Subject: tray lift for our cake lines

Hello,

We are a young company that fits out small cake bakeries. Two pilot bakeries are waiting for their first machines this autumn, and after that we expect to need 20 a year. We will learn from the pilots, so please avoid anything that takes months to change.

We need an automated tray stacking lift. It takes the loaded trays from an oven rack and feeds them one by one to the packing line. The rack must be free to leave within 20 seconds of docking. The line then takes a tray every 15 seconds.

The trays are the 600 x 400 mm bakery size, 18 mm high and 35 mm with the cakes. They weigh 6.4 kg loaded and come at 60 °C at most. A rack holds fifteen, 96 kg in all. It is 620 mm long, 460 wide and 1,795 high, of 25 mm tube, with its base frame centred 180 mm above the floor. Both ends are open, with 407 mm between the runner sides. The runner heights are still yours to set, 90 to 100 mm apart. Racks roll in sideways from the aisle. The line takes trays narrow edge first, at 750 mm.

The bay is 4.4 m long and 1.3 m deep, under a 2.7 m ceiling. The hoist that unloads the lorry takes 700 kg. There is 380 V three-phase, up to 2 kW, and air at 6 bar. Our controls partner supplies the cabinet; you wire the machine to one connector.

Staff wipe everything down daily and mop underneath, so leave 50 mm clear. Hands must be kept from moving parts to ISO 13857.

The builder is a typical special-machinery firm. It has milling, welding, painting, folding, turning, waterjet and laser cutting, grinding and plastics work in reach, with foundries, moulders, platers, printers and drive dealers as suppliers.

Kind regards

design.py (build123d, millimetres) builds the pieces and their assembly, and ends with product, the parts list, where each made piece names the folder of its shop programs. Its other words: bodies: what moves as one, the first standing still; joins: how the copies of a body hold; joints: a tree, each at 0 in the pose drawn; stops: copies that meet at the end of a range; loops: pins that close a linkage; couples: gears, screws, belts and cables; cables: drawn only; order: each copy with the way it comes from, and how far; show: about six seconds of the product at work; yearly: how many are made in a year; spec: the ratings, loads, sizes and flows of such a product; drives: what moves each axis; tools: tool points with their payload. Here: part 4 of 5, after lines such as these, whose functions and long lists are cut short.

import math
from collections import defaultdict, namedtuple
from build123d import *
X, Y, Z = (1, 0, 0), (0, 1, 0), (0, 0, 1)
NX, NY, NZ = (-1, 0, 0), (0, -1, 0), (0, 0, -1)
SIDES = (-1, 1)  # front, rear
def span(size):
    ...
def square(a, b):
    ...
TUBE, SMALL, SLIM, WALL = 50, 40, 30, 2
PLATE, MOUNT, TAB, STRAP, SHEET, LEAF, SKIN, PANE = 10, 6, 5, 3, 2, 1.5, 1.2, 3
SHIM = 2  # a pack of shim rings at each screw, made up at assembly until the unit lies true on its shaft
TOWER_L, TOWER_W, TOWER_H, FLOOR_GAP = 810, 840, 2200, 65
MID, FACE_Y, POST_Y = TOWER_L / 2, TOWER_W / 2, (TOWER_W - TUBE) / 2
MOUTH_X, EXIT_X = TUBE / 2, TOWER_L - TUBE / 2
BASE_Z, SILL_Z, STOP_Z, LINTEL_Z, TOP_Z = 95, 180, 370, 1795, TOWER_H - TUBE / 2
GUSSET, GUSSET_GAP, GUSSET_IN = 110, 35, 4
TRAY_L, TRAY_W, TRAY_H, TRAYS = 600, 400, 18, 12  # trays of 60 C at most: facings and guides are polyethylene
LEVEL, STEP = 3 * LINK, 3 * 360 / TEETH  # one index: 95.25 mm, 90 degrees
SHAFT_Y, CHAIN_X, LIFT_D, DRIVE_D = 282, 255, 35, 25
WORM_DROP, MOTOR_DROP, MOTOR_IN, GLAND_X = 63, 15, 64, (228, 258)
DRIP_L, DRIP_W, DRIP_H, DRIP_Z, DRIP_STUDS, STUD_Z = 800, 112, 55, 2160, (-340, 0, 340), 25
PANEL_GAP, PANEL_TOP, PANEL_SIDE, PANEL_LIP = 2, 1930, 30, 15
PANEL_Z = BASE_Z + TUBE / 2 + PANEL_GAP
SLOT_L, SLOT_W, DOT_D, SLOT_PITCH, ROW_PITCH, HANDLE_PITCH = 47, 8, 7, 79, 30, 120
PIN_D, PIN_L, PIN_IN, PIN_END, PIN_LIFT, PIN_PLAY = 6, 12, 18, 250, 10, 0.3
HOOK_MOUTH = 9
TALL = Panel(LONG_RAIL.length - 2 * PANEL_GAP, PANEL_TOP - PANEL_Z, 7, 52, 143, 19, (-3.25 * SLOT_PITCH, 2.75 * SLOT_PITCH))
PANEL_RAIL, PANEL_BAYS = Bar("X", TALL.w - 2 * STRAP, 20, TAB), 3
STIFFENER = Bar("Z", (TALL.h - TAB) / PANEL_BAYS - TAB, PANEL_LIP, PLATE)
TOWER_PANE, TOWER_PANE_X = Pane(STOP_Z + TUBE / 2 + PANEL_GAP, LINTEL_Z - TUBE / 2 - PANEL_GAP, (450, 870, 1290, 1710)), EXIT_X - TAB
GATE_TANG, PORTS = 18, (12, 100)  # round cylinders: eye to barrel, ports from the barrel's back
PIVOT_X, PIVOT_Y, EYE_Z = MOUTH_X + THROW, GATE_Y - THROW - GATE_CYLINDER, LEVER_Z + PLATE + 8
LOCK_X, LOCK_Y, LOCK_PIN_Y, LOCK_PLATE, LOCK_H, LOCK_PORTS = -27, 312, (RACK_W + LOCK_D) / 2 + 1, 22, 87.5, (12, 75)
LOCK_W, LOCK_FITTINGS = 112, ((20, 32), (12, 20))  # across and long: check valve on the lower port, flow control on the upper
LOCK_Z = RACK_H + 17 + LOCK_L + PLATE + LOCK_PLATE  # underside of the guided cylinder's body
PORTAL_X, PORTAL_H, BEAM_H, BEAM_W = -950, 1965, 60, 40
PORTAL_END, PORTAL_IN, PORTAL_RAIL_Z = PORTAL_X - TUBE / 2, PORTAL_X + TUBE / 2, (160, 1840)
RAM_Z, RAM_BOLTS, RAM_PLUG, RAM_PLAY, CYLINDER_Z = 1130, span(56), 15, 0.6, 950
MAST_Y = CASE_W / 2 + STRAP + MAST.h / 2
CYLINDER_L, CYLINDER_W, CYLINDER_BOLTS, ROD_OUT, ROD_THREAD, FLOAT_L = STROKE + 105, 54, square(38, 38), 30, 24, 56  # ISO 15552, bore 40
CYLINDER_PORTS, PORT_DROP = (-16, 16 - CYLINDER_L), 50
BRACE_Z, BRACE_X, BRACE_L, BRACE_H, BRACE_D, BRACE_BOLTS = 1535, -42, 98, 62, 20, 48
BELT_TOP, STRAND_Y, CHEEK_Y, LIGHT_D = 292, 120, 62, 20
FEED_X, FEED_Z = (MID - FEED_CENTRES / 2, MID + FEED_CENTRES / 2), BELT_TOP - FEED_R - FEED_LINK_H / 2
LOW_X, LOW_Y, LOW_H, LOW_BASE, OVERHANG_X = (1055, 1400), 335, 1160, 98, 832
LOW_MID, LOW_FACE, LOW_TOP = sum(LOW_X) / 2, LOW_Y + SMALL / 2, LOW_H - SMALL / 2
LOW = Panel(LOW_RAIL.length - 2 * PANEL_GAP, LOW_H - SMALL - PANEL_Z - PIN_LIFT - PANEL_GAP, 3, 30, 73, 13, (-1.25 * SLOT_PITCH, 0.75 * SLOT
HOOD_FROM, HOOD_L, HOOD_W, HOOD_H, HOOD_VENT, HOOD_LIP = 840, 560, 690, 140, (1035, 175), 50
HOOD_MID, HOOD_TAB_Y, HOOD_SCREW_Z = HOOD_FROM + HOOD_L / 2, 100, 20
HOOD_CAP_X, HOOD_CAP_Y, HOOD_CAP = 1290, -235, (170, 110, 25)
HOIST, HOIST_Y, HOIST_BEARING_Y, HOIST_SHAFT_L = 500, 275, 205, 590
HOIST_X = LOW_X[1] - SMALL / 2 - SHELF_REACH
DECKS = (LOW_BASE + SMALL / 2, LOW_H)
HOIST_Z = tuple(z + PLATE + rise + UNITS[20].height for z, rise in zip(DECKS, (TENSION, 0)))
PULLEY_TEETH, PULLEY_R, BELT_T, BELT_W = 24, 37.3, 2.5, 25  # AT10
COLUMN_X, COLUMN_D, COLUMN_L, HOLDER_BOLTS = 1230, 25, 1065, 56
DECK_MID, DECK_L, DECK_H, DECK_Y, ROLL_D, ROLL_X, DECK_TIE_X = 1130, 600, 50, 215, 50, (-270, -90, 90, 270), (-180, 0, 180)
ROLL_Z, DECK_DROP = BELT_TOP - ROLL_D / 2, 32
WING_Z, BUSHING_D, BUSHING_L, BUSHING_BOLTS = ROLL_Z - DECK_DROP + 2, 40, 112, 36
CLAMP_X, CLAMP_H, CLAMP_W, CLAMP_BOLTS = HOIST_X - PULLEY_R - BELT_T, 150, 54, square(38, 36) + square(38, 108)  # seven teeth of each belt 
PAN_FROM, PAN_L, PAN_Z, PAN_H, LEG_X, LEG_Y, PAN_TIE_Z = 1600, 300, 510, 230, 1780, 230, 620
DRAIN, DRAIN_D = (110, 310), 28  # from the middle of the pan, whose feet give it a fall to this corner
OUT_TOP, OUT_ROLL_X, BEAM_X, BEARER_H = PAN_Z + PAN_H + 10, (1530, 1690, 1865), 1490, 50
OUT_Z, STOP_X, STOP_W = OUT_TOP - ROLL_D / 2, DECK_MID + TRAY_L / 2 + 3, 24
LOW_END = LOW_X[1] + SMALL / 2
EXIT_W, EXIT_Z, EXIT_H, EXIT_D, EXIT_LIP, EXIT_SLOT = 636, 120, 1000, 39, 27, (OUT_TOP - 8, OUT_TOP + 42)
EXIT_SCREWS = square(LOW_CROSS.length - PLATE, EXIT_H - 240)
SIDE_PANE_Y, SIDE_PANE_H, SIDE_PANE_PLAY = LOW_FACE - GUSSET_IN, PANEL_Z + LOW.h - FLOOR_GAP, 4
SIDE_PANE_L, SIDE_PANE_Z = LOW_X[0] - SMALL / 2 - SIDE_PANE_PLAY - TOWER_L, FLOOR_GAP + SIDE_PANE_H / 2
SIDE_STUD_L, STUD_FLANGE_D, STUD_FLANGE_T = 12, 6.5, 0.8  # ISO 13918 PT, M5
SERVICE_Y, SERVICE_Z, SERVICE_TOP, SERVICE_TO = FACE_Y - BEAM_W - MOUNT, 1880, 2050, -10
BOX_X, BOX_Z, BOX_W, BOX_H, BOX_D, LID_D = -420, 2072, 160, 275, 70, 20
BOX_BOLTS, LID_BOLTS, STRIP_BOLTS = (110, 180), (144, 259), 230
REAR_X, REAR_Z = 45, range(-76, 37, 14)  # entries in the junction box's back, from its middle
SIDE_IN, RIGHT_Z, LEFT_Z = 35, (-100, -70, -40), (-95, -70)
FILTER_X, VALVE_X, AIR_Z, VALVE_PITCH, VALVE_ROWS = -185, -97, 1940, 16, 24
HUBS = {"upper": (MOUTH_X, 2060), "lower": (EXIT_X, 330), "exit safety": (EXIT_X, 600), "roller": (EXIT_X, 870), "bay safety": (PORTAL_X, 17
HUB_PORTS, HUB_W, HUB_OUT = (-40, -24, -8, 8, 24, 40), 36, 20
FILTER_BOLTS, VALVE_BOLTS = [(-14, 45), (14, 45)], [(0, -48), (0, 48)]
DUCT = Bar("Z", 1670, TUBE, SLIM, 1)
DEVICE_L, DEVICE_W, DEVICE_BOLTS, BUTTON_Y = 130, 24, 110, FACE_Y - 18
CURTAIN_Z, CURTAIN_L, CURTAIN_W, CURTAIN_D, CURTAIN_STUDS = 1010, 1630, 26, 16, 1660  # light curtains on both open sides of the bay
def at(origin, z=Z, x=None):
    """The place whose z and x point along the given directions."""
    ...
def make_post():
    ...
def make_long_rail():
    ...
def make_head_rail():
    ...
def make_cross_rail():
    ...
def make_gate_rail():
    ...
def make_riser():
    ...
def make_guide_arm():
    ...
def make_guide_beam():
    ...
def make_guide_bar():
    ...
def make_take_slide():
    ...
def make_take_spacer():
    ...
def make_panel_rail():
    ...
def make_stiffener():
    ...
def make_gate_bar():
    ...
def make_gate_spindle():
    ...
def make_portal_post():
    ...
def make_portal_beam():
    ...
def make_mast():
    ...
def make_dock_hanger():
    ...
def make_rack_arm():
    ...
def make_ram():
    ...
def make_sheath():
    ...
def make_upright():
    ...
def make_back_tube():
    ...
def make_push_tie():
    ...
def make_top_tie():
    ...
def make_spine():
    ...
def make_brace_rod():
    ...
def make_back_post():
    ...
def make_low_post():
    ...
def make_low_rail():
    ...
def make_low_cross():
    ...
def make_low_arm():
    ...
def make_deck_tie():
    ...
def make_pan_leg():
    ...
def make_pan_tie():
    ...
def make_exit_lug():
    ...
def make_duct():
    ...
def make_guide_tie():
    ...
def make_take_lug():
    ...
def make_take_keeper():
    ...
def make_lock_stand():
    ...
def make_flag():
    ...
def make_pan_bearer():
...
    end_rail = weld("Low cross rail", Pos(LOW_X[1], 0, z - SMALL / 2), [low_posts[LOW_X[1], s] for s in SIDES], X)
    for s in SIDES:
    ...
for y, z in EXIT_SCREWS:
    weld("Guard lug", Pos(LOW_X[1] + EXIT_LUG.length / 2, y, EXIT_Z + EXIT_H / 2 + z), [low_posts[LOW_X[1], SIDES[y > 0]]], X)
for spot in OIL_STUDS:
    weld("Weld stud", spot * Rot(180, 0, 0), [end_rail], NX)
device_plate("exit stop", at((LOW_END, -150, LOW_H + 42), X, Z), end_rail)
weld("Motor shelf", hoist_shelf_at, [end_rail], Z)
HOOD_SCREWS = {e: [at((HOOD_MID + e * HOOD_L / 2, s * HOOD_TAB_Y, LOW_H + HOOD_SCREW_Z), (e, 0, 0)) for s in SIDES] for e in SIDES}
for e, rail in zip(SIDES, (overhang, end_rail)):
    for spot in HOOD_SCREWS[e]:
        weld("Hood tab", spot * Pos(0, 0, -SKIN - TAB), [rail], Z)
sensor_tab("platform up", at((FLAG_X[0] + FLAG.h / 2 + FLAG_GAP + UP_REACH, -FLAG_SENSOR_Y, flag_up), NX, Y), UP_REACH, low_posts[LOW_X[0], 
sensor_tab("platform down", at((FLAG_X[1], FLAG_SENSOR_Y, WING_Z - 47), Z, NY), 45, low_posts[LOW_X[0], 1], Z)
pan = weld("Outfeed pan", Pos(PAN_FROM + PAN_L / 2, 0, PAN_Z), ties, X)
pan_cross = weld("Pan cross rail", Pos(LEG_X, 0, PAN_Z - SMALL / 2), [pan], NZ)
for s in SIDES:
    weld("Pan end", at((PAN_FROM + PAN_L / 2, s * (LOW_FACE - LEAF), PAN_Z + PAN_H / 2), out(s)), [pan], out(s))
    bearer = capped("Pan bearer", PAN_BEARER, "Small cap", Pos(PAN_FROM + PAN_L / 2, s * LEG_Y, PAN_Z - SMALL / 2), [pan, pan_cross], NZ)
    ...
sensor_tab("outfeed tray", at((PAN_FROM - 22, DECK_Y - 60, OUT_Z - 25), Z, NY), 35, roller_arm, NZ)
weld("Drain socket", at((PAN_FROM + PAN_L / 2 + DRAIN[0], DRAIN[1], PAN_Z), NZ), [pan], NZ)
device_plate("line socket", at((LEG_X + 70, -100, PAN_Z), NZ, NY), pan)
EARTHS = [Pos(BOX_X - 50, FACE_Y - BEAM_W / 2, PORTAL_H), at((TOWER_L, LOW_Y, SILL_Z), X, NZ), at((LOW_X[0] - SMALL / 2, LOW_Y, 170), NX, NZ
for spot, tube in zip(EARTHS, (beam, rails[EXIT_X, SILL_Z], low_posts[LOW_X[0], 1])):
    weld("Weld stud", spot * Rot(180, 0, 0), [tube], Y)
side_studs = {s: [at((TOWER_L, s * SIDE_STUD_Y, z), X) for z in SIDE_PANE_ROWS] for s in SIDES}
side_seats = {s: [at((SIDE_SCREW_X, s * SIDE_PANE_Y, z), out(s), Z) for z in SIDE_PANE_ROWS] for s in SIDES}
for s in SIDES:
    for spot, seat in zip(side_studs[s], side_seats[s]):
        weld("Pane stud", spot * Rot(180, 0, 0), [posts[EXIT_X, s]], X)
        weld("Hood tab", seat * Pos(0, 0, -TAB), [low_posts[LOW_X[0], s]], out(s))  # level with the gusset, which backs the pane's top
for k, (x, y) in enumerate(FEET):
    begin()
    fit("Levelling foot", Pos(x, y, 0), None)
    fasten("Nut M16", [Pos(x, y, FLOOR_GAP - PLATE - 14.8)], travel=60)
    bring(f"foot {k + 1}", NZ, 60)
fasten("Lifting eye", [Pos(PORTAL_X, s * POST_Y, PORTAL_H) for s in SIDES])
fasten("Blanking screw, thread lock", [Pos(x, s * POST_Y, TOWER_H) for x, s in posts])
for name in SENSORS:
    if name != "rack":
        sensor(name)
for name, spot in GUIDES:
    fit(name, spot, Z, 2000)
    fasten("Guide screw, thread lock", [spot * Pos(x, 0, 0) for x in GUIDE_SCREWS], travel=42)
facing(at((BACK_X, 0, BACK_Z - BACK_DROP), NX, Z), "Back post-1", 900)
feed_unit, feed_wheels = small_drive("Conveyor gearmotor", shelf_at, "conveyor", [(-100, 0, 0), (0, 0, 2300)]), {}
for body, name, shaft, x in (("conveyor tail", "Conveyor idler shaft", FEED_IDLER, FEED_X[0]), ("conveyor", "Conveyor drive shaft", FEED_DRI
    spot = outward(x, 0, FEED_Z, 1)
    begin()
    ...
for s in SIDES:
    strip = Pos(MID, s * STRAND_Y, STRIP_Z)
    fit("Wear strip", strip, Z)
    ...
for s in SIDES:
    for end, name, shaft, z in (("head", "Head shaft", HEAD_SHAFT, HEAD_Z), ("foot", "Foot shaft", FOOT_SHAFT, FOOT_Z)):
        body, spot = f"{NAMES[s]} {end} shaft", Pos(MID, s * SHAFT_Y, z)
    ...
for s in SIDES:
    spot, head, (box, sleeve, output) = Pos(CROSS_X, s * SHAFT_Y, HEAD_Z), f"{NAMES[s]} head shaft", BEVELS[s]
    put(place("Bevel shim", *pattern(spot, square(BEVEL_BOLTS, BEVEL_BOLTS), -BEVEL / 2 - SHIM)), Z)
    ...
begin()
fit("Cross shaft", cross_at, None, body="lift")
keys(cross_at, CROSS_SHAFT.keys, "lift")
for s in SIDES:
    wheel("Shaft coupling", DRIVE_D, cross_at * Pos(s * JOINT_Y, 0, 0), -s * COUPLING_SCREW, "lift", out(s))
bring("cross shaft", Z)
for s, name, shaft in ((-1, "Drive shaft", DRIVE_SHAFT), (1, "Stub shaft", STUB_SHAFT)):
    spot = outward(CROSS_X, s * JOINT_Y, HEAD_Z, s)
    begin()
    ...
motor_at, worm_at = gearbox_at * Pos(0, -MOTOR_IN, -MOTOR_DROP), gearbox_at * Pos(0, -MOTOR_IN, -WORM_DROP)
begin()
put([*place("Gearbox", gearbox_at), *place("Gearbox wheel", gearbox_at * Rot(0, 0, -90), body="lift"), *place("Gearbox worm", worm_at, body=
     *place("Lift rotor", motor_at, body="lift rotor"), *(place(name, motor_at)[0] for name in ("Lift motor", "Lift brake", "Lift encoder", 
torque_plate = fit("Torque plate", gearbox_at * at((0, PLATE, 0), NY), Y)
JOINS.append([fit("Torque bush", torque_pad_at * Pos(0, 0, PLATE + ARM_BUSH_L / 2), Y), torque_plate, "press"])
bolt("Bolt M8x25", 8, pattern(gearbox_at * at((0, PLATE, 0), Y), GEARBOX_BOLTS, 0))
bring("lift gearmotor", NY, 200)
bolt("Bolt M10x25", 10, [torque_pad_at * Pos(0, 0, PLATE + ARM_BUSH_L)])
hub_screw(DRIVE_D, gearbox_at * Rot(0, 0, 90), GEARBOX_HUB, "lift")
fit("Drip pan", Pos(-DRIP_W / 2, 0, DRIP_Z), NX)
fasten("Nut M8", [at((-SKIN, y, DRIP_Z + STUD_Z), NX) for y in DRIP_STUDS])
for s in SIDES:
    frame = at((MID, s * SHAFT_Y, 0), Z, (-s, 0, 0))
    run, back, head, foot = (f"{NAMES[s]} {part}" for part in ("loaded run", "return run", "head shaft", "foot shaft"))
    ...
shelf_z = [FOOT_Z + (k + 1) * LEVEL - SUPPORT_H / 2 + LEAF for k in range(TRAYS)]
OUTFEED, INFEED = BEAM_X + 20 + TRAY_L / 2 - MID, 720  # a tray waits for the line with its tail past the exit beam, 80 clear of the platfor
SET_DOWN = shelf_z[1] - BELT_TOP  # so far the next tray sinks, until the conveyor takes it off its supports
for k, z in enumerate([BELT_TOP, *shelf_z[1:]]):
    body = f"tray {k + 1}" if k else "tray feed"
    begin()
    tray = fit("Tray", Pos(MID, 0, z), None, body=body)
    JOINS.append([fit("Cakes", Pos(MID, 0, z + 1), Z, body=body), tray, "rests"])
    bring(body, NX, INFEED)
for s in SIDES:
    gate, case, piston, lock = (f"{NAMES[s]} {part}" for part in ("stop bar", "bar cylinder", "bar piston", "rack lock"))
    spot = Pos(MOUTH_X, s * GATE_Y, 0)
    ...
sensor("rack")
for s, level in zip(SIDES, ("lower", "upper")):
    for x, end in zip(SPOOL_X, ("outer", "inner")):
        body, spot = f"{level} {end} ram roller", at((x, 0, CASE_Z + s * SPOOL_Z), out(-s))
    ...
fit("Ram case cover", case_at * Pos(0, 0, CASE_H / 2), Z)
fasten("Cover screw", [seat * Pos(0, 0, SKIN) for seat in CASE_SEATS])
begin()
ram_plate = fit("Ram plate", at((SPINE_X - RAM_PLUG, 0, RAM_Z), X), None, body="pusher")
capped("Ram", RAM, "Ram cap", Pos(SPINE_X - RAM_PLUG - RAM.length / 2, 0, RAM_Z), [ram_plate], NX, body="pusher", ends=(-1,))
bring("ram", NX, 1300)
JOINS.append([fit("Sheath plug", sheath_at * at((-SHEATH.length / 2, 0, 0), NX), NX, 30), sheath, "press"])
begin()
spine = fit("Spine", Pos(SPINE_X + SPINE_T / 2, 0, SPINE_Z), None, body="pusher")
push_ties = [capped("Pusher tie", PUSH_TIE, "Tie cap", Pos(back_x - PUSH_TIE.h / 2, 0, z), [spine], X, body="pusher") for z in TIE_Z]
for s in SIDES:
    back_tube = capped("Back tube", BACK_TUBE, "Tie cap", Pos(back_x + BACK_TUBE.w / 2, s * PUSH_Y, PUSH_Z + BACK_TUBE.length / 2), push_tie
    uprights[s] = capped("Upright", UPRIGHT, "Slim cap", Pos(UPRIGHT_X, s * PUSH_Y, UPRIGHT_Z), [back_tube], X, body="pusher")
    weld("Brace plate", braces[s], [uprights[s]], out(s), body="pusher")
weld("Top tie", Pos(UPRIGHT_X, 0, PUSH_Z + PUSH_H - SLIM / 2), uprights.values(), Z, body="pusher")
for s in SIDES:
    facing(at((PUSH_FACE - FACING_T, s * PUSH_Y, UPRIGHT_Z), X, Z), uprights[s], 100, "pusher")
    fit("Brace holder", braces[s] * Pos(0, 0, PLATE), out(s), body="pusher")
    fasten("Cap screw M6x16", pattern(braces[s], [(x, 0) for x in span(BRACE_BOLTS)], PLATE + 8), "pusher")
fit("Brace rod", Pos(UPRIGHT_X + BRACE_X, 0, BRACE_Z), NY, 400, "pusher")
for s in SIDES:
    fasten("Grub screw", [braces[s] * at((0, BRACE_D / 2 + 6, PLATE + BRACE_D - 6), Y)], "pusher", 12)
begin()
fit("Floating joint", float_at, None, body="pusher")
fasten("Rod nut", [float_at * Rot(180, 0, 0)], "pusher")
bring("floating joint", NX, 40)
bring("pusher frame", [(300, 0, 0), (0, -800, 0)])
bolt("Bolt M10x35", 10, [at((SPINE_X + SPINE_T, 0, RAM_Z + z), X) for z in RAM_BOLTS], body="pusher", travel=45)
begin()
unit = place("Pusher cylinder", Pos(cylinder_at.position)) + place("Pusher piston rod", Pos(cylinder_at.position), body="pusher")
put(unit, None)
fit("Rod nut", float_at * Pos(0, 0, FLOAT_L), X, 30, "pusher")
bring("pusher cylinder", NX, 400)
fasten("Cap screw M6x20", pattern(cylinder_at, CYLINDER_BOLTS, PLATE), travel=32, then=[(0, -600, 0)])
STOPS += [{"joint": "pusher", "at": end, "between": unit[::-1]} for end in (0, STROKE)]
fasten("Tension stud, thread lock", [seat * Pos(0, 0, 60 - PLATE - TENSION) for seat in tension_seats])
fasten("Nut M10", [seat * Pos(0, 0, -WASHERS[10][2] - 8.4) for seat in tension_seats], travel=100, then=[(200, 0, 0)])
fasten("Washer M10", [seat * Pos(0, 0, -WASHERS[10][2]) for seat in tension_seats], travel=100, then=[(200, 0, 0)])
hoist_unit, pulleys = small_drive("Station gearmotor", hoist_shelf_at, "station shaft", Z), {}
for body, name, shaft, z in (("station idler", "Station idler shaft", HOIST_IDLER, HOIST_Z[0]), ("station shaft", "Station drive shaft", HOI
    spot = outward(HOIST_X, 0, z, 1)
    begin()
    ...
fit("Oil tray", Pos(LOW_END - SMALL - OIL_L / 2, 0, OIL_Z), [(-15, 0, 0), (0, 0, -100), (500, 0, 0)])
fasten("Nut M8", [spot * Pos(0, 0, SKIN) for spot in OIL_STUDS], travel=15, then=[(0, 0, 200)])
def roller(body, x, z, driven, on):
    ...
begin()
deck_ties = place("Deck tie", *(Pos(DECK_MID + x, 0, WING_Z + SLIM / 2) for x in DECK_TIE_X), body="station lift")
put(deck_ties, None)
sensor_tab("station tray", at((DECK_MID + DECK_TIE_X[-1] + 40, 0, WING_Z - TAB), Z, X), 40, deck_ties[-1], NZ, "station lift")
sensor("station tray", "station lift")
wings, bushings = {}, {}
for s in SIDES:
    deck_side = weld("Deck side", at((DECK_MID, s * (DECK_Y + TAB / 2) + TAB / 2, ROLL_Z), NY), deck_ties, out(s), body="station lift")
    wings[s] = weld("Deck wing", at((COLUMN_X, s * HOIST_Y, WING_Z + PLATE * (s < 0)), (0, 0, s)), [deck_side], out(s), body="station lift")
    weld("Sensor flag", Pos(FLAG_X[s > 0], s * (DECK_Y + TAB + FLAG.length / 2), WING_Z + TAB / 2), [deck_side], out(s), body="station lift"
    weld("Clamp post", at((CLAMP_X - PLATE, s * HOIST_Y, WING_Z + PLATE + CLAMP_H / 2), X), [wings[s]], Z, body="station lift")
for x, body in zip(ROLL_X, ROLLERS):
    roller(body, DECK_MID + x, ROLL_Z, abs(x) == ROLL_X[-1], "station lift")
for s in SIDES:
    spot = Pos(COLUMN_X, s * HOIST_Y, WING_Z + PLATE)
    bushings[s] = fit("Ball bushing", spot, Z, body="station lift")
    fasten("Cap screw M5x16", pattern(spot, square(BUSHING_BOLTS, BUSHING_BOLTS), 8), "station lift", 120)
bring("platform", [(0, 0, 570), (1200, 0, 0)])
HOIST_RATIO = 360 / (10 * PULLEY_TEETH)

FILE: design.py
for s in SIDES:
    spot = Pos(COLUMN_X, s * HOIST_Y, 0)
    collars = [spot * at((0, 0, WING_Z), NZ), spot * Pos(0, 0, WING_Z + PLATE + BUSHING_L + HOIST)]
    low, high = (fit("Stop collar", collar, out(s)) for collar in collars)
    fit("Column", spot * Pos(0, 0, DECKS[0] + PLATE), Z, 1100)
    fasten("Bolt M10x25", [spot * at((0, 0, DECKS[0]), NZ)])
    holder = spot * Pos(0, 0, DECKS[1] + PLATE)
    fit("Column holder", holder, Z)
    fasten("Cap screw M6x20", pattern(holder, [(x, 0) for x in span(HOLDER_BOLTS)], 10))
    fasten("Grub screw", [holder * at((0, COLUMN_D / 2 + 6, COLUMN_D - 6), Y)], travel=12)
    fasten("Collar screw", [collar * at((-COLUMN_D / 2 - 8, 0, 13), NX) for collar in collars], travel=12)
    STOPS += [{"joint": "station lift", "at": 0, "between": [wings[s], low]}, {"joint": "station lift", "at": HOIST, "between": [bushings[s], high]}]
    belt = place("Toothed belt", outward(HOIST_X, s * HOIST_Y, sum(HOIST_Z) / 2, s))
    BENCHES[-1].append({"put": belt, "in_place": "threaded"})  # its two ends meet under the clamp
    seat = at((CLAMP_X, s * HOIST_Y, WING_Z + PLATE + CLAMP_H / 2), X)
    clamp = fit("Belt clamp", seat, [(10, 0, 0), (0, s * 200, 0)], body="station lift")
    fasten("Cap screw M6x20", pattern(seat, CLAMP_BOLTS, BELT_T + 8), "station lift")
    couple("station idler", "station shaft", 1, [pulleys["station idler", s], pulleys["station shaft", s]], belt=belt[0])
joint("station lift", "slide", (COLUMN_X, HOIST_Y, WING_Z + 60), Z, [0, HOIST], after={"tray feed": DECK_MID - MID})
couple("station shaft", "station lift", HOIST_RATIO, [pulleys["station shaft", 1], clamp], belt=belt[0])  # the shaft drives the platform, by both belts
drive("station lift", hoist_unit, 300, 520, 280, brake=True)

# ---- Outfeed: two motor rollers draw the tray off the platform, through the guard's slot, and pass it to the line
exit_at = at((LOW_END + EXIT_D, 0, EXIT_Z + EXIT_H / 2), NX, NY)
fit("Exit guard", exit_at, [(12, 0, 0), (0, 0, 1300)])
fasten("Cover screw", pattern(exit_at * Rot(180, 0, 0), EXIT_SCREWS, 0), travel=12)
OUT_ROLLERS = ("first outfeed roller", "middle outfeed roller", "last outfeed roller")
for x, body in zip(OUT_ROLL_X, OUT_ROLLERS):
    roller(body, x, OUT_Z, x != OUT_ROLL_X[1], "frame")

# ---- Electrics and air
box_at, filter_at, valves_at = (at((x, SERVICE_Y, z), NY) for x, z in ((BOX_X, BOX_Z), (FILTER_X, AIR_Z), (VALVE_X, AIR_Z)))
DEVICE_SCREWS = [(x, 0) for x in span(DEVICE_BOLTS)]
PLATED = (("Sensor hub", "upper"), ("Sensor hub", "lower"), ("Safety hub", "bay safety"), ("Safety hub", "exit safety"), ("Roller hub", "roller"),
          ("Connector", "inlet"), ("Connector", "line socket"), ("Soft-start valve", "start valve"))
for name, spot, points in (("Junction box", box_at, square(*BOX_BOLTS)), ("Filter regulator", filter_at, FILTER_BOLTS), ("Valve block", valves_at, VALVE_BOLTS),
                           *((name, DEVICES[plate], DEVICE_SCREWS) for name, plate in PLATED)):
    fit(name, spot, axis_of(spot), 100)
    fasten("Cap screw M5x12", pattern(spot, points, 6), travel=80)
for spot in (DEVICES[f"{where} stop"] for where in ("rear", "front", "exit")):
    put(place("Stop box", spot) + place("Stop button", spot * Pos(0, 0, 52)), axis_of(spot))
    fasten("Cap screw M5x12", pattern(spot, DEVICE_SCREWS, 6))
for (name, _), (spot, _) in CURTAINS.items():
    fit(name, spot, axis_of(spot), 100)
    fasten("Nut M8", pattern(spot, [(x, 0) for x in span(CURTAIN_STUDS)], STRAP))
fasten("Grommet", pattern(box_at, [(REAR_X, y) for y in REAR_Z], 0), travel=100)
for e in SIDES:
    JOINS.append([fit("Duct guard", duct_at * at((0, 0, e * DUCT.length / 2), (0, 0, e)), (0, 0, e), 20), duct, "press"])
for spot in EARTHS:
    fasten("Earth lug", [spot])
    fasten("Nut M8", [spot * Pos(0, 0, 1)])
fit("Terminal strip", box_at * Pos(0, 0, 6), NY, 100)
fasten("Cap screw M4x6", pattern(box_at, [(0, y) for y in span(STRIP_BOLTS)], 7.5), travel=80)
fit("Junction box lid", box_at * Pos(0, 0, BOX_D), NY, 100)
fasten("Cap screw M4x16", pattern(box_at, square(*LID_BOLTS), BOX_D + 6))

# ---- Guards
for name, x, seats, way in (("Tower pane", TOWER_PANE_X, tower_seats, [(44, 0, 0), (0, -900, 0)]), ("Portal pane", PORTAL_END - PANE, portal_seats, [(-1200, 0, 0)])):
    fit(name, at((x, 0, 0), X), way)
    put(place("Pane collar", *seats), way)
    put(place("Pane screw", *(seat * Pos(0, 0, PANE + 1) for seat in seats)), way)
for s, name in zip(SIDES, ("Front side pane", "Rear side pane")):
    fit(name, at((TOWER_L, s * SIDE_PANE_Y, SIDE_PANE_Z), out(s)), [along(out(s), GUSSET_IN + 0.1), along(X, SIDE_STUD_L + 5), along(out(s), 200)])
    for fixing, seats in (("Nut M5", [spot * Pos(0, 0, STUD_FLANGE_T) for spot in side_studs[s]]), ("Pane screw", side_seats[s])):
        fasten("Pane collar", seats)
        fasten(fixing, [seat * Pos(0, 0, PANE + 1) for seat in seats])
begin()
hood = fit("Hood", at((HOOD_MID, 0, LOW_H + HOOD_H), NZ), None)
weld("Hood cap", at((HOOD_CAP_X, HOOD_CAP_Y, LOW_H + HOOD_H + HOOD_CAP[2]), NZ), [hood], Z)
weld("Hood lip", Pos(HOOD_FROM, 0, LOW_H + 1), [hood], NX)
bring("hood", Z, 200)
for spots in HOOD_SCREWS.values():
    fasten("Hood screw", spots, travel=12)

for name, panel, mid, face in (("Tall panel", TALL, MID, FACE_Y), ("Low panel", LOW, LOW_MID, LOW_FACE)):
    for s in SIDES:
        body, spot = f"{NAMES[s]} {name.lower()}", at((mid, s * face, PANEL_Z + panel.h / 2), out(-s), (s, 0, 0))
        begin()
        sheet = fit(name, spot, None, body=body)
        if panel is TALL:
            stiles = [weld("Panel stile", spot * at((e * (panel.w - STRAP) / 2 - STRAP / 2, 0, 0), X), [sheet], out(-s), body=body) for e in SIDES]
            heights = [PANEL_Z + TAB / 2 + k * (STIFFENER.length + TAB) for k in range(PANEL_BAYS + 1)]
            rungs = [weld("Panel rail", Pos(mid, s * (face - SKIN - PANEL_RAIL.w / 2), z), [sheet, *stiles], out(-s), body=body) for z in heights]
            for k in range(PANEL_BAYS):
                weld("Panel stiffener", Pos(mid, s * (face - SKIN - STIFFENER.h / 2), sum(heights[k:k + 2]) / 2), [sheet, *rungs[k:k + 2]], out(-s), body=body)
        for x in panel.handle_x:
            grip = spot * Pos(-x, row_y(panel, panel.handle_row) + HANDLE_PITCH / 2)
            fit("Bow handle", grip * Rot(0, 180, 0), out(s), body=body)
            fasten("Handle screw", pattern(grip, [(0, y) for y in span(HANDLE_PITCH)], SKIN), body)
        bring(body, [(0, 0, PIN_LIFT + PIN_PLAY), (0, s * 200, 0)])
        joint(body, "slide", (mid, s * (face - PIN_IN), spot.position.Z), Z, [0, PIN_LIFT - HOOK_MOUTH / 2], lifts_off=True)  # lifted by 10, the panel comes off outward

# ---- The trays only lie there
# It passes the platform's middle only when the platform is up, over the tray stops
joint("tray feed", "slide", (MID, 0, BELT_TOP), X, [0, OUTFEED], on="station lift", loose=True)
for k in range(1, TRAYS):
    joint(f"tray {k + 1}", "slide", (MID, 0, shelf_z[k]), Z, [0, LEVEL - SET_DOWN], on="front loaded run", loose=True)

# ======== Cables and air tubes; the ties that hold them to the frame are left off
CABLES = []
BLACK, GREY, RED, BLUE, GREEN = "black rubber", "dark grey plastic", "#d8452e plastic", "#1f78d1 plastic", "#7fb239 plastic"
WIRE, HOSE = 4, 6


def cable(d, finish, *corners, body="frame", moving=0):
    """Runs from corner to corner in bends of five diameters' radius, where there is room; its first corners move with the body."""
    points = [Vector(corner) for corner in corners]
    legs = [b - a for a, b in zip(points, points[1:])]
    room = [leg.length * (0.95 if k in (0, len(legs) - 1) else 0.49) for k, leg in enumerate(legs)]
    ways = [leg.normalized() for leg in legs]
    through = [(0, points[0], ways[0])]
    for k in range(1, len(legs)):
        back = min(5 * d * math.tan(math.radians(ways[k - 1].get_angle(ways[k]) / 2)), room[k - 1], room[k])
        if back > 0.5:
            through += [(k, points[k] - ways[k - 1] * back, ways[k - 1]), (k, points[k] + ways[k] * back, ways[k])]
    through.append((len(legs), points[-1], ways[-1]))
    CABLES.append({"d": d, "finish": finish, "through": [[body if k < moving else "frame", tuple(point), tuple(way)] for k, point, way in through]})


def side_entry(s, z):
    """From the terminals straight out through a gland."""
    return (BOX_X + s * 18, GLAND_Y, BOX_Z + z), (BOX_X + s * (BOX_W / 2 + 70), GLAND_Y, BOX_Z + z)


def rear_entry(k, y):
    x, z = BOX_X + REAR_X, BOX_Z + REAR_Z[k]
    return (BOX_X + 18, GLAND_Y, z), (x, GLAND_Y, z), (x, y, z), (x + 90, y, z)


def down_duct(k, z):
    """From the junction box's entry k down the rear post to the height z; the last three lie in a second row."""
    x, y, top = 10 * (k % 6 + 1), LOOM_Y + 9 * (k // 6), 1860 + 12 * (k % 6)
    return *rear_entry(k, y), (-120, y, top), (x, y, top), (x, y, z)


def socket(hub, side, k, y, z):
    """Out to the rear at the height z, then to the hub's socket k."""
    middle, height = HUBS[hub]
    x, port = middle + side * (HUB_W / 2 + 18 + 5 * k + {"exit safety": 32, "roller": 64}.get(hub, 0)), height + HUB_PORTS[k]
    return (x, y, z), (x, SOCKET_Y, z), (x, SOCKET_Y, port), (middle + side * HUB_W / 2, SOCKET_Y, port)


def behind_lintel(side, k, y):
    """Along the lintel's inner face, clear of the rack, and over the rear panel to the upper hub."""
    x, z, over = TUBE + 5 - 2 * side, LINTEL_Z - 12 + 5 * k, PANEL_TOP + 30
    way = socket("upper", 1, k, POST_Y - 35, over)
    return (x, y, z), (x, POST_Y - 35, z), *way[:2], *(way[2:] if side > 0 else socket("upper", side, k, y, over)[1:])


def to_bay(k, y):
    """Along the lintel, over the rear panel, and behind the portal's beam to the bay's safety hub."""
    x, z, over = TUBE + 12, LINTEL_Z - 12 + 5 * k, PANEL_TOP + 45 + 5 * k
    return (x, y, z), (x, POST_Y - 35, z), (x, POST_Y - 35, over), (x, SOCKET_Y + 10, over), *socket("bay safety", 1, k, y, over)[1:]


def from_outfeed(x, hub, k):
    """Behind the pan, down the station's post, and along its base rail to a hub on the tower, clear of the mop."""
    y, z = LOW_FACE + 12 + 5 * {"lower": 0, "exit safety": k, "roller": k + 3}[hub], 58
    return (x, y, PAN_Z), (LOW_X[1], y, PAN_Z), (LOW_X[1], y, z), *socket(hub, 1, k, y, z)


def tail(sensor, length=20):
    spot = SENSORS[sensor][1]
    return spot.position, (spot * Pos(0, 0, -length)).position


GLAND_Y, LOOM_Y, SOCKET_Y = SERVICE_Y - SIDE_IN, FACE_Y + 12, FACE_Y + PLATE + HUB_OUT
INLET_X, INLET_Y, INLET_Z = PORTAL_END - PLATE - 27, POST_Y - 21.5, DEVICES["inlet"].position.Z

# ---- From the connector to the junction box, and through the soft-start valve to the filter
OVER_RAIL = PORTAL_RAIL_Z[1] + TUBE / 2 + 10
for k, z in enumerate(LEFT_Z):
    y, port = 290 - 20 * k, INLET_Z + 25 - 25 * k
    cable(15, BLACK, *side_entry(-1, z), (-800, y, OVER_RAIL + 20), (INLET_X, y, OVER_RAIL + 20), (INLET_X, y, port), (INLET_X, INLET_Y, port))
air_y, valve_z = SERVICE_Y - 28, DEVICES["start valve"].position.Z
cable(8, BLUE, (INLET_X, POST_Y, INLET_Z + 47), (INLET_X, POST_Y, valve_z - 40))
cable(8, BLUE, (INLET_X, POST_Y, valve_z + 40), (INLET_X, POST_Y, valve_z + 85), (-990, 340, valve_z + 85), (-740, 368, 1920), (-320, 368, 1920),
      (-260, air_y, AIR_Z), (FILTER_X - 30, air_y, AIR_Z))
cable(8, BLUE, (FILTER_X + 30, air_y, AIR_Z), (VALVE_X - 42, air_y, AIR_Z))
cable(8, BLACK, *side_entry(1, RIGHT_Z[0]), (-230, 362, 2030), (VALVE_X - 25, 362, 2030), (VALVE_X - 25, 362, AIR_Z + 40))

# ---- Earth: terminals to the portal's stud, and tower to station
lugs = [[(spot * Pos(x, 0, 3.5)).position for x in (24, 60)] for spot in EARTHS]
x, y, z = lugs[0][1]
cable(WIRE, GREEN, *rear_entry(5, y)[:3], (x, y, BOX_Z + REAR_Z[5]), *lugs[0][::-1])
cable(WIRE, GREEN, *lugs[1], *lugs[2][::-1])

# ---- Lift motor: power; brake and encoder
for k, d in enumerate((10, 12)):
    x, y, z = (motor_at * Pos(GLAND_X[k], -87, -88)).position
    low, rise, top, edge = z - 85 - 14 * k, 84 - 14 * k, 2370 + 14 * k, -DRIP_W - 20 + 12 * k
    spare = [(edge, 40 + 90 * k + u, DRIP_Z + DRIP_H + v) for u, v in ((130, 0), (130, 75), (55, 75), (55, 0))]  # a turn of spare length
    cable(d, BLACK, (x, y, z), (x, y, low), (rise, y, low), (rise, y + 20, top), (rise, -400, top), (edge, -400, top), (edge, -290, DRIP_Z + DRIP_H),
          *spare, (edge, 340, DRIP_Z + DRIP_H), (-230, GLAND_Y, DRIP_Z), *side_entry(1, RIGHT_Z[k + 1])[::-1])

# ---- Down the duct: conveyor motor, station motor, its brake and encoder, lower hub
x, z = FEED_X[1] - 125, FEED_Z - 94
cable(8, BLACK, *down_duct(0, 60), (66, LOOM_Y, 60), (66, -90, 60), (66, -90, z + 35), (x, -90, z + 35), (x, -90, z), (x, -30, z))
x, z, behind = HOIST_X - 125, HOIST_Z[1] - 94, LOW_X[1] + SMALL / 2 + 5
cable(8, RED, *down_duct(1, 68), (behind, LOOM_Y, 68), (behind, 275, 68), (behind, 275, z - 20), (behind, -100, z), (x, -100, z), (x, -30, z))
cable(7, BLACK, *down_duct(2, 78), (behind, LOOM_Y, 78), (behind, 290, 78), (behind, 290, z), (behind, 100, z), (x, 100, z), (x, 30, z))
cable(8, GREY, *down_duct(3, 88), (EXIT_X, SOCKET_Y, 88), (EXIT_X, SOCKET_Y, HUBS["lower"][1] - 48))
cable(8, GREY, *rear_entry(4, SOCKET_Y), (-120, SOCKET_Y, 1950), (MOUTH_X, SOCKET_Y, 1950), (MOUTH_X, SOCKET_Y, HUBS["upper"][1] - 48))
for k, hub in enumerate(("exit safety", "roller")):
    x, low, z = TOWER_L + 6 + 9 * k, 108 - 9 * k, HUBS[hub][1]
    cable(8, GREY, *down_duct(7 - k, low), (x, LOOM_Y + 9, low), (x, LOOM_Y - 7, low + 80), (x, LOOM_Y - 7, z - 170), (EXIT_X, SOCKET_Y, z - 100), (EXIT_X, SOCKET_Y, z - 48))

# ---- Stop circuit of the bay: light curtains, tall guards, two stop buttons and the soft-start valve
z = HUBS["bay safety"][1]
cable(8, GREY, *rear_entry(8, SOCKET_Y)[:3], (PORTAL_X, SOCKET_Y, PORTAL_H), (PORTAL_X, SOCKET_Y, z + 48))
cable(WIRE, GREY, (INLET_X - 40, POST_Y + 11, valve_z), (INLET_X - 40, SOCKET_Y, valve_z), *socket("bay safety", -1, 5, 0, valve_z)[1:])
for k, s in enumerate(SIDES):
    x, y, z = (DEVICES[f"{NAMES[s]} stop"] * Pos(36, 0, 27)).position
    across = [(PORTAL_END - 5, y, z + 120), *((PORTAL_END - 5, v, PORTAL_RAIL_Z[1]) for v in (y, 340)), (PORTAL_END - 22, 340, 1570)] if s < 0 else [(x, y, 1560)]
    cable(6, GREY, (x, y, z), (x, y, z + 60), *across, *socket("bay safety", -1, k, 0, across[-1][2])[1:])
    x, y, z = tail(("tall guard", s))[1]
    cable(WIRE, GREY, *tail(("tall guard", s)), (x, y, z + 60), *to_bay(k, s * 325))
    x, y, z = CURTAIN_D / 2, s * (POST_Y - CURTAIN_W / 2), LINTEL_Z - 50
    cable(WIRE, GREY, (-x, y, z), (-x, s * 350, z), (TUBE + 12, s * 350, z), *to_bay(2 + k, s * 335))
    cable(WIRE, GREY, (PORTAL_IN + x, y, z), (PORTAL_IN + x, s * 350, z), (PORTAL_IN + x, s * 350, OVER_RAIL), *socket("bay safety", 1, 4 + k, 0, OVER_RAIL)[1:])

# ---- Sensors and reed switches to the upper hub
x, y, z = tail("level")[1]
cable(WIRE, GREY, *tail("level"), (TUBE + 7, y, z), (TUBE + 7, 325, z), *behind_lintel(-1, 0, 325))
x, y, z = tail("rack")[1]
cable(WIRE, GREY, *tail("rack"), (80, y - 70, z), (80, y - 70, LINTEL_Z), *behind_lintel(-1, 1, y))
cable(WIRE, GREY, *tail("gap sender", 16), (75, 32, 1832), (75, 32, LINTEL_Z - 12), *behind_lintel(1, 0, 90))
x, y, z = tail("top tray", 33)[1]
cable(WIRE, GREY, *tail("top tray", 33), (x, y, LINTEL_Z), (x, FACE_Y + 3, LINTEL_Z), (x, FACE_Y + 3, TOP_Z), (86, FACE_Y + 3, TOP_Z), *socket("upper", 1, 5, y, z)[2:])
x, y = PORTAL_END - 20, MAST_Y + 40
cable(WIRE, GREY, (x, CYLINDER_W / 2 - 2, CYLINDER_Z), (x, y, CYLINDER_Z), (x, y, OVER_RAIL), (-880, y, OVER_RAIL), (-880, SOCKET_Y + 16, OVER_RAIL),
      (-150, SOCKET_Y + 16, PANEL_TOP), *socket("upper", 1, 4, y, PANEL_TOP)[1:])
for k, s in enumerate(SIDES):
    y, z = s * LOCK_Y, LOCK_Z + LOCK_H
    cable(WIRE, GREY, (LOCK_X, y, z), (LOCK_X, y, z + 20), (TUBE + 7, y, z + 20), *behind_lintel(-1, 4 + k, y))
    y = s * (PIVOT_Y + 75)
    cable(WIRE, GREY, (PIVOT_X + 17, y, EYE_Z), (90, y, EYE_Z), (90, y, LINTEL_Z), *behind_lintel(1, 1 + k, y + 80), body=f"{NAMES[s]} bar cylinder", moving=1)

# ---- Sensors to the lower hub; low guards, exit beam and stop button to the exit's safety hub; motor rollers to theirs
for k, name in enumerate(("gap receiver", "conveyor tray")):
    x, y, z = tail(name)[0]
    cable(WIRE, GREY, (x, y, z), (x, y, FLOOR_GAP - 5 * k), (x, POST_Y, FLOOR_GAP - 5 * k), *socket("lower", -1, k, POST_Y, FLOOR_GAP - 5 * k))
under_arm = LOW_H - SMALL - 4
x, y, z = tail("platform up")[1]
up_post = (x, y, z + 70), *((LOW_X[0] + 7, SMALL / 2 + 10 - LOW_Y, height) for height in (z + 110, LOW_H + 45))
x, y, z = HOOD_FROM + 88, -290, up_post[-1][2]  # across under the hood
cable(WIRE, BLACK, *tail("platform up"), *up_post, (x, y, z), (x, 305, z), (x, 305, under_arm), *socket("lower", 1, 5, 305, under_arm))
x, y, z = tail("platform down")[1]
cable(WIRE, GREY, *tail("platform down"), (x - 45, y, z), (x - 45, y, FLOOR_GAP - 12), *socket("lower", -1, 3, y, FLOOR_GAP - 12))
x, z = FEED_X[1] - 225, FEED_Z - 30  # the conveyor motor's encoder
cable(WIRE, GREY, (x, 0, z), (x - 25, 0, z), (x - 25, 0, FLOOR_GAP - 10), (x - 25, POST_Y, FLOOR_GAP - 10), *socket("lower", -1, 2, POST_Y, FLOOR_GAP - 10))
x, y, z = tail("station tray")[1]
cable(WIRE, GREY, *tail("station tray"), (x, 110, z), (x, 160, WING_Z - 8), (x, DECK_Y + 25, WING_Z - 8), (x, DECK_Y + 25, ROLL_Z), (970, DECK_Y + 25, ROLL_Z),
      (970, 290, under_arm), *socket("lower", 1, 0, 290, under_arm), body="station lift", moving=7)
for k, s in enumerate(SIDES):
    x, y, z = tail(("low guard", s))[1]
    cable(WIRE, GREY, *tail(("low guard", s)), (LOW_X[0], y, z), (LOW_X[0], y, under_arm), *socket("exit safety", 1, 3 + k, y, under_arm))
    x, y, z = tail(("exit beam", s))[1]
    cable(WIRE, GREY, *tail(("exit beam", s)), (x, y, PAN_Z + 50 + 10 * k), *from_outfeed(x, "exit safety", 1 + k))
    x, y = OUT_ROLL_X[2 * k], DECK_Y + 16
    cable(WIRE, BLACK, (x, y, OUT_Z), (x, y + 40, OUT_Z), (x, LOW_FACE - 30, OUT_TOP), (x, LOW_FACE + 25, OUT_TOP), *from_outfeed(x, "roller", k))
    x, lead_x = DECK_MID + s * ROLL_X[-1], 950 + 10 * k  # from the platform three spiral leads rise to the frame; drawn straight
    cable(WIRE, BLACK, (x, DECK_Y + 16, ROLL_Z), (x, DECK_Y + 36, ROLL_Z), (x - s * 45, DECK_Y + 25, ROLL_Z), (lead_x, DECK_Y + 25, ROLL_Z), (lead_x, 290, under_arm),
          *socket("roller", 1, 4 + k, 290, under_arm), body="station lift", moving=4)
x, low, high = EXIT_X + HUB_W / 2, HUBS["lower"][1] + HUB_PORTS[3], HUBS["roller"][1] + HUB_PORTS[2]  # the motor rollers' run signals, from hub to hub
cable(WIRE, GREY, (x, SOCKET_Y, low), (x + 30, SOCKET_Y, low), (x + 30, SOCKET_Y - 15, low + 40), (x + 30, SOCKET_Y - 15, high - 40), (x + 30, SOCKET_Y, high), (x, SOCKET_Y, high))
cable(WIRE, GREY, *tail("outfeed tray", 90), *from_outfeed(tail("outfeed tray")[0].X, "lower", 1))
x, y, z = (DEVICES["exit stop"] * Pos(-36, 0, 27)).position
cable(6, GREY, (x, y, z), (x, y, LOW_TOP - 10), (x, LOW_FACE + 10, LOW_TOP), *socket("exit safety", 1, 5, LOW_FACE + 10, LOW_TOP))

# ---- Stop circuit and signals to the line
x, y, z = (DEVICES["line socket"] * Pos(47, 0, 35)).position
for k, (colour, hub, port) in enumerate(((RED, "exit safety", 0), (BLUE, "lower", 2))):
    dx, sag, down = 18 * k - 9, 350 + 45 * k, LOW_END + EXIT_D + 12
    cable(8, colour, (x + dx, y, z), (x + dx, -300, z), (1640 + 110 * k, -300, sag), (down, -280 + dx, sag + 30), (down, -280 + dx, 65 + dx),
          (down, SOCKET_Y + 20, 65 + dx), *socket(hub, 1, port, y, 65 + dx)[1:])

# ---- Air: two tubes from each valve to its cylinder
for k, z in enumerate(AIR_Z + row for row in span(VALVE_ROWS)):
    outlets = [((VALVE_X + n * VALVE_PITCH, SERVICE_Y - 62, z), (VALVE_X + n * VALVE_PITCH, 210 - 5 * n, z)) for n in range(-2, 3)]
    x, y, low, port = PORTAL_END - 12, MAST_Y + 20 + 8 * k, CYLINDER_Z - PORT_DROP, PORTAL_IN + CYLINDER_PORTS[k] + 10 * SIDES[k]
    cable(HOSE, BLUE, *outlets[0], (-220, 220, 1905 + 7 * k), (-300, 360, 1900 + 7 * k), (-760, 360, OVER_RAIL), (-880, y, OVER_RAIL), (x, y, OVER_RAIL),
          (x, y, low), (x - 70 - 40 * k, y / 2, low), (port + 60 * SIDES[k], 0, low), (port, 0, low))
    lock_z, lock_y = LOCK_Z + LOCK_PORTS[k], LOCK_Y - LOCK_W / 2 - LOCK_FITTINGS[k][1]
    cable(HOSE, BLUE, *outlets[1], (7 * k, 130, 1832), (7 * k, -170, 1832), (LOCK_X, -205, lock_z), (LOCK_X, -lock_y, lock_z))
    cable(HOSE, BLUE, *outlets[4], (LOCK_X, 200, lock_z), (LOCK_X, lock_y, lock_z))
    for s, way in zip(SIDES, (((7 * k, 0, 1840), (7 * k, 175, 1840), *outlets[2][::-1]), ((7 * k, 200, 1915), *outlets[3][::-1]))):
        y = s * (PIVOT_Y + GATE_TANG + PORTS[k])
        cable(HOSE, BLUE, (PIVOT_X, y, EYE_Z + 37), (PIVOT_X, y, 1905), (7 * k, y, 1905), *way, body=f"{NAMES[s]} bar cylinder", moving=2)

def copies(name, piece):
    return [spot * piece for spot in PLACES[name]]


if __name__ == "__main__":
    assembly = Compound(children=[
        *copies("Post", make_post()),  # Post
        *copies("Long rail", make_long_rail()),  # Long rail
        *copies("Head rail", make_head_rail()),  # Head rail
        *copies("Cross rail", make_cross_rail()),  # Cross rail
        *copies("Gate rail", make_gate_rail()),  # Gate rail
        *copies("Riser", make_riser()),  # Riser
        *copies("Guide arm", make_guide_arm()),  # Guide arm
        *copies("Guide bar", make_guide_bar()),  # Guide bar
        *copies("Take-up slide", make_take_slide()),  # Take-up slide
        *copies("Take-up spacer", make_take_spacer()),  # Take-up spacer
        *copies("Panel rail", make_panel_rail()),  # Panel rail
        *copies("Panel stiffener", make_stiffener()),  # Panel stiffener
        *copies("Stop bar", make_gate_bar()),  # Stop bar
        *copies("Gate spindle", make_gate_spindle()),  # Gate spindle
        *copies("Portal post", make_portal_post()),  # Portal post
        *copies("Portal beam", make_portal_beam()),  # Portal beam
        *copies("Rack guide", make_rack_guide()),  # Rack guide
        *copies("Rack arm", make_rack_arm()),  # Rack arm
        *copies("Upright", make_upright()),  # Upright
        *copies("Back tube", make_back_tube()),  # Back tube
        *copies("Pusher tie", make_push_tie()),  # Pusher tie
        *copies("Top tie", make_top_tie()),  # Top tie
        *copies("Spine", make_spine()),  # Spine
        *copies("Brace rod", make_brace_rod()),  # Brace rod
        *copies("Back post", make_back_post()),  # Back post
        *copies("Low post", make_low_post()),  # Low post
        *copies("Low rail", make_low_rail()),  # Low rail
        *copies("Low cross rail", make_low_cross()),  # Low cross rail
        *copies("Low arm", make_low_arm()),  # Low arm
        *copies("Deck tie", make_deck_tie()),  # Deck tie
        *copies("Pan leg", make_pan_leg()),  # Pan leg
        *copies("Pan tie", make_pan_tie()),  # Pan tie
        *copies("Cable duct", make_duct()),  # Cable duct
        *copies("Guide tie", make_guide_tie()),  # Guide tie
        *copies("Take-up lug", make_take_lug()),  # Take-up lug
        *copies("Take-up keeper", make_take_keeper()),  # Take-up keeper
        *copies("Lock stand", make_lock_stand()),  # Lock stand
        *copies("Sensor flag", make_flag()),  # Sensor flag
        *copies("Pan bearer", make_pan_bearer()),  # Pan bearer
        *copies("Pan cross rail", make_pan_cross()),  # Pan cross rail
        *copies("Head shaft", make_head_shaft()),  # Head shaft
        *copies("Foot shaft", make_foot_shaft()),  # Foot shaft
        *copies("Cross shaft", make_cross_shaft()),  # Cross shaft
        *copies("Stub shaft", make_stub_shaft()),  # Stub shaft
        *copies("Drive shaft", make_drive_shaft()),  # Drive shaft
        *copies("Conveyor idler shaft", make_feed_idler()),  # Conveyor idler shaft
        *copies("Conveyor drive shaft", make_feed_driver()),  # Conveyor drive shaft
        *copies("Station idler shaft", make_hoist_idler()),  # Station idler shaft
        *copies("Station drive shaft", make_hoist_driver()),  # Station drive shaft
        *copies("Small cap", make_small_cap()),  # Small cap
        *copies("Slim cap", make_slim_cap()),  # Slim cap
        *copies("Tie cap", make_tie_cap()),  # Tie cap
        *copies("Foot plate", make_foot_plate()),  # Foot plate
        *copies("Small foot plate", make_small_foot_plate()),  # Small foot plate
        *copies("Eye plate", make_eye_plate()),  # Eye plate
        *copies("Gusset", make_gusset()),  # Gusset
        *copies("Head plate", make_head_plate()),  # Head plate
        *copies("Torque plate", make_torque_plate()),  # Torque plate
        *copies("Gate lever", make_gate_lever()),  # Gate lever
        *copies("Pivot pad", make_pivot_pad()),  # Pivot pad
        *copies("Lock arm", make_lock_arm()),  # Lock arm
        *copies("Brace plate", make_brace_plate()),  # Brace plate
        *copies("Conveyor cheek", make_conveyor_cheek()),  # Conveyor cheek
        *copies("Strip bracket", make_strip_bracket()),  # Strip bracket
        *copies("Motor shelf", make_motor_shelf()),  # Motor shelf
        *copies("Bearing pad", make_bearing_pad()),  # Bearing pad
        *copies("Column foot", make_column_foot()),  # Column foot
        *copies("Column head", make_column_head()),  # Column head
        *copies("Deck side", make_deck_side()),  # Deck side
        *copies("Deck wing", make_deck_wing()),  # Deck wing
        *copies("Clamp post", make_clamp_post()),  # Clamp post
        *copies("Hood tab", make_hood_tab()),  # Hood tab
        *copies("Pan end", make_pan_end()),  # Pan end
        *copies("Service plate", make_service_plate()),  # Service plate
        *copies("Sensor tab", make_sensor_tab()),  # Sensor tab
        *copies("Device plate", make_device_plate()),  # Device plate
        *copies("Support", make_support()),  # Support
        *copies("Anchor", make_anchor()),  # Anchor
        *copies("Tall panel", make_tall_panel()),  # Tall panel
        *copies("Panel stile", make_panel_stile()),  # Panel stile
        *copies("Low panel", make_low_panel()),  # Low panel
        *copies("Drip pan", make_drip_pan()),  # Drip pan
        *copies("Hood", make_hood()),  # Hood
        *copies("Outfeed pan", make_outfeed_pan()),  # Outfeed pan
        *copies("Take-up bridge", make_take_bridge()),  # Take-up bridge
        *copies("Stop blade", make_gate_blade()),  # Stop blade
        *copies("Lock pin", make_lock_pin()),  # Lock pin
        *copies("Mast", make_mast()),  # Mast
        *copies("Guide hanger", make_dock_hanger()),  # Guide hanger
        *copies("Ram", make_ram()),  # Ram
        *copies("Ram sheath", make_sheath()),  # Ram sheath
        *copies("Guard lug", make_exit_lug()),  # Guard lug
        *copies("Ram cap", make_ram_cap()),  # Ram cap
        *copies("Ram plate", make_ram_plate()),  # Ram plate
        *copies("Ram case side", make_case_side()),  # Ram case side
        *copies("Ram case end", make_case_end()),  # Ram case end
        *copies("Ram case cover", make_case_cover()),  # Ram case cover
        *copies("Cylinder plate", make_cylinder_plate()),  # Cylinder plate
        *copies("Lifting plate", make_lifting_plate()),  # Lifting plate
        *copies("Guide beam", make_guide_beam()),  # Guide beam
        *copies("Beam end", make_beam_end()),  # Beam end
        *copies("Torque pad", make_torque_pad()),  # Torque pad
        *copies("Tray stop", make_tray_stop()),  # Tray stop
        *copies("Roller arm", make_roller_arm()),  # Roller arm
        *copies("Roller bearer", make_roller_bearer()),  # Roller bearer
        *copies("Exit guard", make_exit_guard()),  # Exit guard
        *copies("Oil tray", make_oil_tray()),  # Oil tray
        *copies("Hood cap", make_hood_cap()),  # Hood cap
        *copies("Hood lip", make_hood_lip()),  # Hood lip
        *copies("Upper guard", make_upper_guard()),  # Upper guard
        *copies("Upper exit guard", make_upper_exit_guard()),  # Upper exit guard
        *copies("Tower pane", make_tower_pane()),  # Tower pane
        *copies("Portal pane", make_portal_pane()),  # Portal pane
        *copies("Front side pane", make_front_side_pane()),  # Front side pane
        *copies("Rear side pane", make_rear_side_pane()),  # Rear side pane
        *copies("Ram roller", make_ram_roller()),  # Ram roller
        *copies("Chain guide", make_chain_guide()),  # Chain guide
        *copies("Lipped chain guide", make_lipped_guide()),  # Lipped chain guide
        *copies("Wear strip", make_wear_strip()),  # Wear strip
        *copies("Facing", make_facing()),  # Facing
        *copies("Gate bush", make_gate_bush()),  # Gate bush
        *copies("Gate cup", make_gate_cup()),  # Gate cup
        *copies("Levelling foot", make_foot()),  # Levelling foot
        *copies("Lifting eye", make_eye_bolt()),  # Lifting eye
        *copies("Bow handle", make_handle()),  # Bow handle
        *copies("Panel pin", make_panel_pin()),  # Panel pin
        *copies("Weld stud", stud(8, 12)),  # Weld stud
        *copies("Head bearing", pillow_block(LIFT_D)),  # Head bearing
        *copies("Head bearing ring", insert_ring(LIFT_D)),  # Head bearing ring
        *copies("Take-up bearing", make_take_up()),  # Take-up bearing
        *copies("Take-up bearing ring", insert_ring(LIFT_D)),  # Take-up bearing ring
        *copies("Flange bearing", make_flange_bearing()),  # Flange bearing
        *copies("Flange bearing ring", insert_ring(LIGHT_D)),  # Flange bearing ring
        *copies("Station bearing", pillow_block(LIGHT_D)),  # Station bearing
        *copies("Station bearing ring", insert_ring(LIGHT_D)),  # Station bearing ring
        *copies("Lift sprocket", make_lift_sprocket()),  # Lift sprocket
        *copies("Lift chain", make_lift_chain()),  # Lift chain
        *copies("Chain run", make_chain_run()),  # Chain run
        *copies("Chain wrap", make_chain_wrap()),  # Chain wrap
        *copies("Conveyor sprocket", make_conveyor_sprocket()),  # Conveyor sprocket
        *copies("Conveyor chain", make_conveyor_chain()),  # Conveyor chain
        *copies("Belt pulley", make_pulley()),  # Belt pulley
        *copies("Toothed belt", make_belt()),  # Toothed belt
        *copies("Belt clamp", make_belt_clamp()),  # Belt clamp
        *copies("Shaft coupling", make_disc_coupling()),  # Shaft coupling
        *copies("Gate coupling", coupling_half(True)),  # Gate coupling
        *copies("Gate coupling cap", coupling_half(False)),  # Gate coupling cap
        *copies("Bevel box", make_bevel_box()),  # Bevel box
        *copies("Bevel sleeve", make_bevel_sleeve()),  # Bevel sleeve
        *copies("Bevel output", make_bevel_output()),  # Bevel output
        *copies("Rear bevel box", make_bevel_box()),  # Rear bevel box
        *copies("Rear bevel sleeve", make_bevel_sleeve()),  # Rear bevel sleeve
        *copies("Rear bevel output", make_bevel_output()),  # Rear bevel output
        *copies("Bevel shim", ring(8.2, 14, SHIM)),  # Bevel shim
        *copies("Motor shim", ring(6.2, 12, SHIM)),  # Motor shim
        *copies("Torque bush", make_arm_bush()),  # Torque bush
        *copies("Gearbox", make_gearbox()),  # Gearbox
        *copies("Gearbox wheel", make_gearbox_wheel()),  # Gearbox wheel
        *copies("Gearbox worm", make_gearbox_worm()),  # Gearbox worm
        *copies("Lift motor", make_lift_motor()),  # Lift motor
        *copies("Lift rotor", make_lift_rotor()),  # Lift rotor
        *copies("Lift brake", make_lift_brake()),  # Lift brake
        *copies("Lift encoder", make_lift_encoder()),  # Lift encoder
        *copies("Terminal box", make_terminal_box()),  # Terminal box
        *copies("Conveyor gearmotor", small_gearmotor(225)),  # Conveyor gearmotor
        *copies("Conveyor gearmotor output", make_small_output()),  # Conveyor gearmotor output
        *copies("Station gearmotor", small_gearmotor(290)),  # Station gearmotor
        *copies("Station gearmotor output", make_small_output()),  # Station gearmotor output
        *copies("Roller motor", make_roller_motor()),  # Roller motor
        *copies("Driven roller", make_roller()),  # Driven roller
        *copies("Idler axle", make_roller_axle()),  # Idler axle
        *copies("Idler roller", make_roller()),  # Idler roller
        *copies("Pusher cylinder", make_push_barrel()),  # Pusher cylinder
        *copies("Pusher piston rod", make_push_rod()),  # Pusher piston rod
        *copies("Floating joint", make_floating_joint()),  # Floating joint
        *copies("Rod nut", nut(12, 6)),  # Rod nut
        *copies("Roller screw, thread lock", shoulder_screw(12, 80)),  # Roller screw, thread lock
        *copies("Sheath plug", make_sheath_plug()),  # Sheath plug
        *copies("Gate cylinder", make_gate_barrel()),  # Gate cylinder
        *copies("Gate piston rod", make_gate_rod()),  # Gate piston rod
        *copies("Lock cylinder", make_lock_barrel()),  # Lock cylinder
        *copies("Lock piston rod", make_lock_rod()),  # Lock piston rod
        *copies("Column", make_column()),  # Column
        *copies("Ball bushing", make_bushing()),  # Ball bushing
        *copies("Column holder", shaft_holder(COLUMN_D, HOLDER_BOLTS)),  # Column holder
        *copies("Brace holder", shaft_holder(BRACE_D, BRACE_BOLTS)),  # Brace holder
        *copies("Stop collar", make_stop_collar()),  # Stop collar
        *copies("Junction box", make_junction_box()),  # Junction box
        *copies("Junction box lid", make_box_lid()),  # Junction box lid
        *copies("Terminal strip", make_terminals()),  # Terminal strip
        *copies("Filter regulator", make_filter()),  # Filter regulator
        *copies("Valve block", make_valve_block()),  # Valve block
        *copies("Level sensor", make_sensor()),  # Level sensor
        *copies("Guard switch", make_sensor()),  # Guard switch
        *copies("Photocell", make_sensor()),  # Photocell
        *copies("Sensor hub", make_sensor_hub()),  # Sensor hub
        *copies("Safety hub", make_sensor_hub()),  # Safety hub
        *copies("Roller hub", make_sensor_hub()),  # Roller hub
        *copies("Safety beam", make_sensor()),  # Safety beam
        *copies("Light curtain sender", make_curtain()),  # Light curtain sender
        *copies("Light curtain receiver", make_curtain()),  # Light curtain receiver
        *copies("Soft-start valve", make_start_valve()),  # Soft-start valve
        *copies("Stop box", make_stop_box()),  # Stop box
        *copies("Stop button", make_stop_button()),  # Stop button
        *copies("Connector", make_inlet()),  # Connector

        *copies("Tray", make_tray()),  # Tray
        *copies("Cakes", make_cakes()),  # Cakes
        *copies("Sprocket key", key(LIFT_D)),  # Sprocket key
        *copies("Drive key", key(DRIVE_D)),  # Drive key
        *copies("Small key", key(LIGHT_D)),  # Small key
        *copies("Shoulder screw", shoulder_screw(8, 16)),  # Shoulder screw
        *copies("Jack screw", stud(12, 90)),  # Jack screw
        *copies("Tension stud, thread lock", stud(10, 60)),  # Tension stud, thread lock
        *copies("Blanking screw, thread lock", set_screw(12, 12)),  # Blanking screw, thread lock
        *copies("Drain socket", ring(DRAIN_D, 33.7, 40)),  # Drain socket
        *copies("Pane collar", make_pane_collar()),  # Pane collar
        *copies("Pane screw", button_screw(5, 10)),  # Pane screw
        *copies("Pane stud", make_pane_stud()),  # Pane stud
        *copies("Cover screw", button_screw(5, 8)),  # Cover screw
        *copies("Support screw, thread lock", button_screw(5, 8)),  # Support screw, thread lock
        *copies("Guide screw, thread lock", shoulder_screw(6, 12)),  # Guide screw, thread lock
        *copies("Rivet nut", make_rivet_nut()),  # Rivet nut
        *copies("Grommet", make_grommet()),  # Grommet
        *copies("Duct guard", make_duct_guard()),  # Duct guard
        *copies("Earth lug", make_earth_lug()),  # Earth lug
        *copies("Collar screw", set_screw(8, 8)),  # Collar screw
        *copies("Nut M10", nut(10, 8.4)),  # Nut M10
        *copies("Washer M8", washer(8)),  # Washer M8
        *copies("Washer M10", washer(10)),  # Washer M10
        *copies("Washer M12", washer(12)),  # Washer M12
        *copies("Hood screw", button_screw(5, 8)),  # Hood screw
        *copies("Handle screw", button_screw(6, 12)),  # Handle screw
        *copies("Grub screw", set_screw(6, 6)),  # Grub screw
        *copies("Hub screw", set_screw(8, 12)),  # Hub screw
        *copies("Nut M5", nut(5, 4.7)),  # Nut M5
        *copies("Nut M8", nut(8, 6.8)),  # Nut M8
        *copies("Nut M12", nut(12, 10.8)),  # Nut M12
        *copies("Nut M16", nut(16, 14.8)),  # Nut M16
        *copies("Sensor nut", nut(12, 6)),  # Sensor nut
        *copies("Bolt M10x20", hex_bolt(10, 20)),  # Bolt M10x20
        *copies("Bolt M10x25", hex_bolt(10, 25)),  # Bolt M10x25
        *copies("Bolt M10x30", hex_bolt(10, 30)),  # Bolt M10x30
        *copies("Bolt M10x35", hex_bolt(10, 35)),  # Bolt M10x35
        *copies("Bolt M12x40", hex_bolt(12, 40)),  # Bolt M12x40
        *copies("Bolt M8x25", hex_bolt(8, 25)),  # Bolt M8x25
        *copies("Cap screw M4x16", cap_screw(4, 16)),  # Cap screw M4x16
        *copies("Cap screw M4x6", cap_screw(4, 6)),  # Cap screw M4x6
        *copies("Cap screw M5x12", cap_screw(5, 12)),  # Cap screw M5x12
        *copies("Cap screw M5x16", cap_screw(5, 16)),  # Cap screw M5x16
        *copies("Cap screw M6x16", cap_screw(6, 16)),  # Cap screw M6x16
        *copies("Cap screw M6x20", cap_screw(6, 20)),  # Cap screw M6x20
        *copies("Cap screw M8x20", cap_screw(8, 20)),  # Cap screw M8x20
        *copies("Cap screw M8x25", cap_screw(8, 25)),  # Cap screw M8x25
    ])
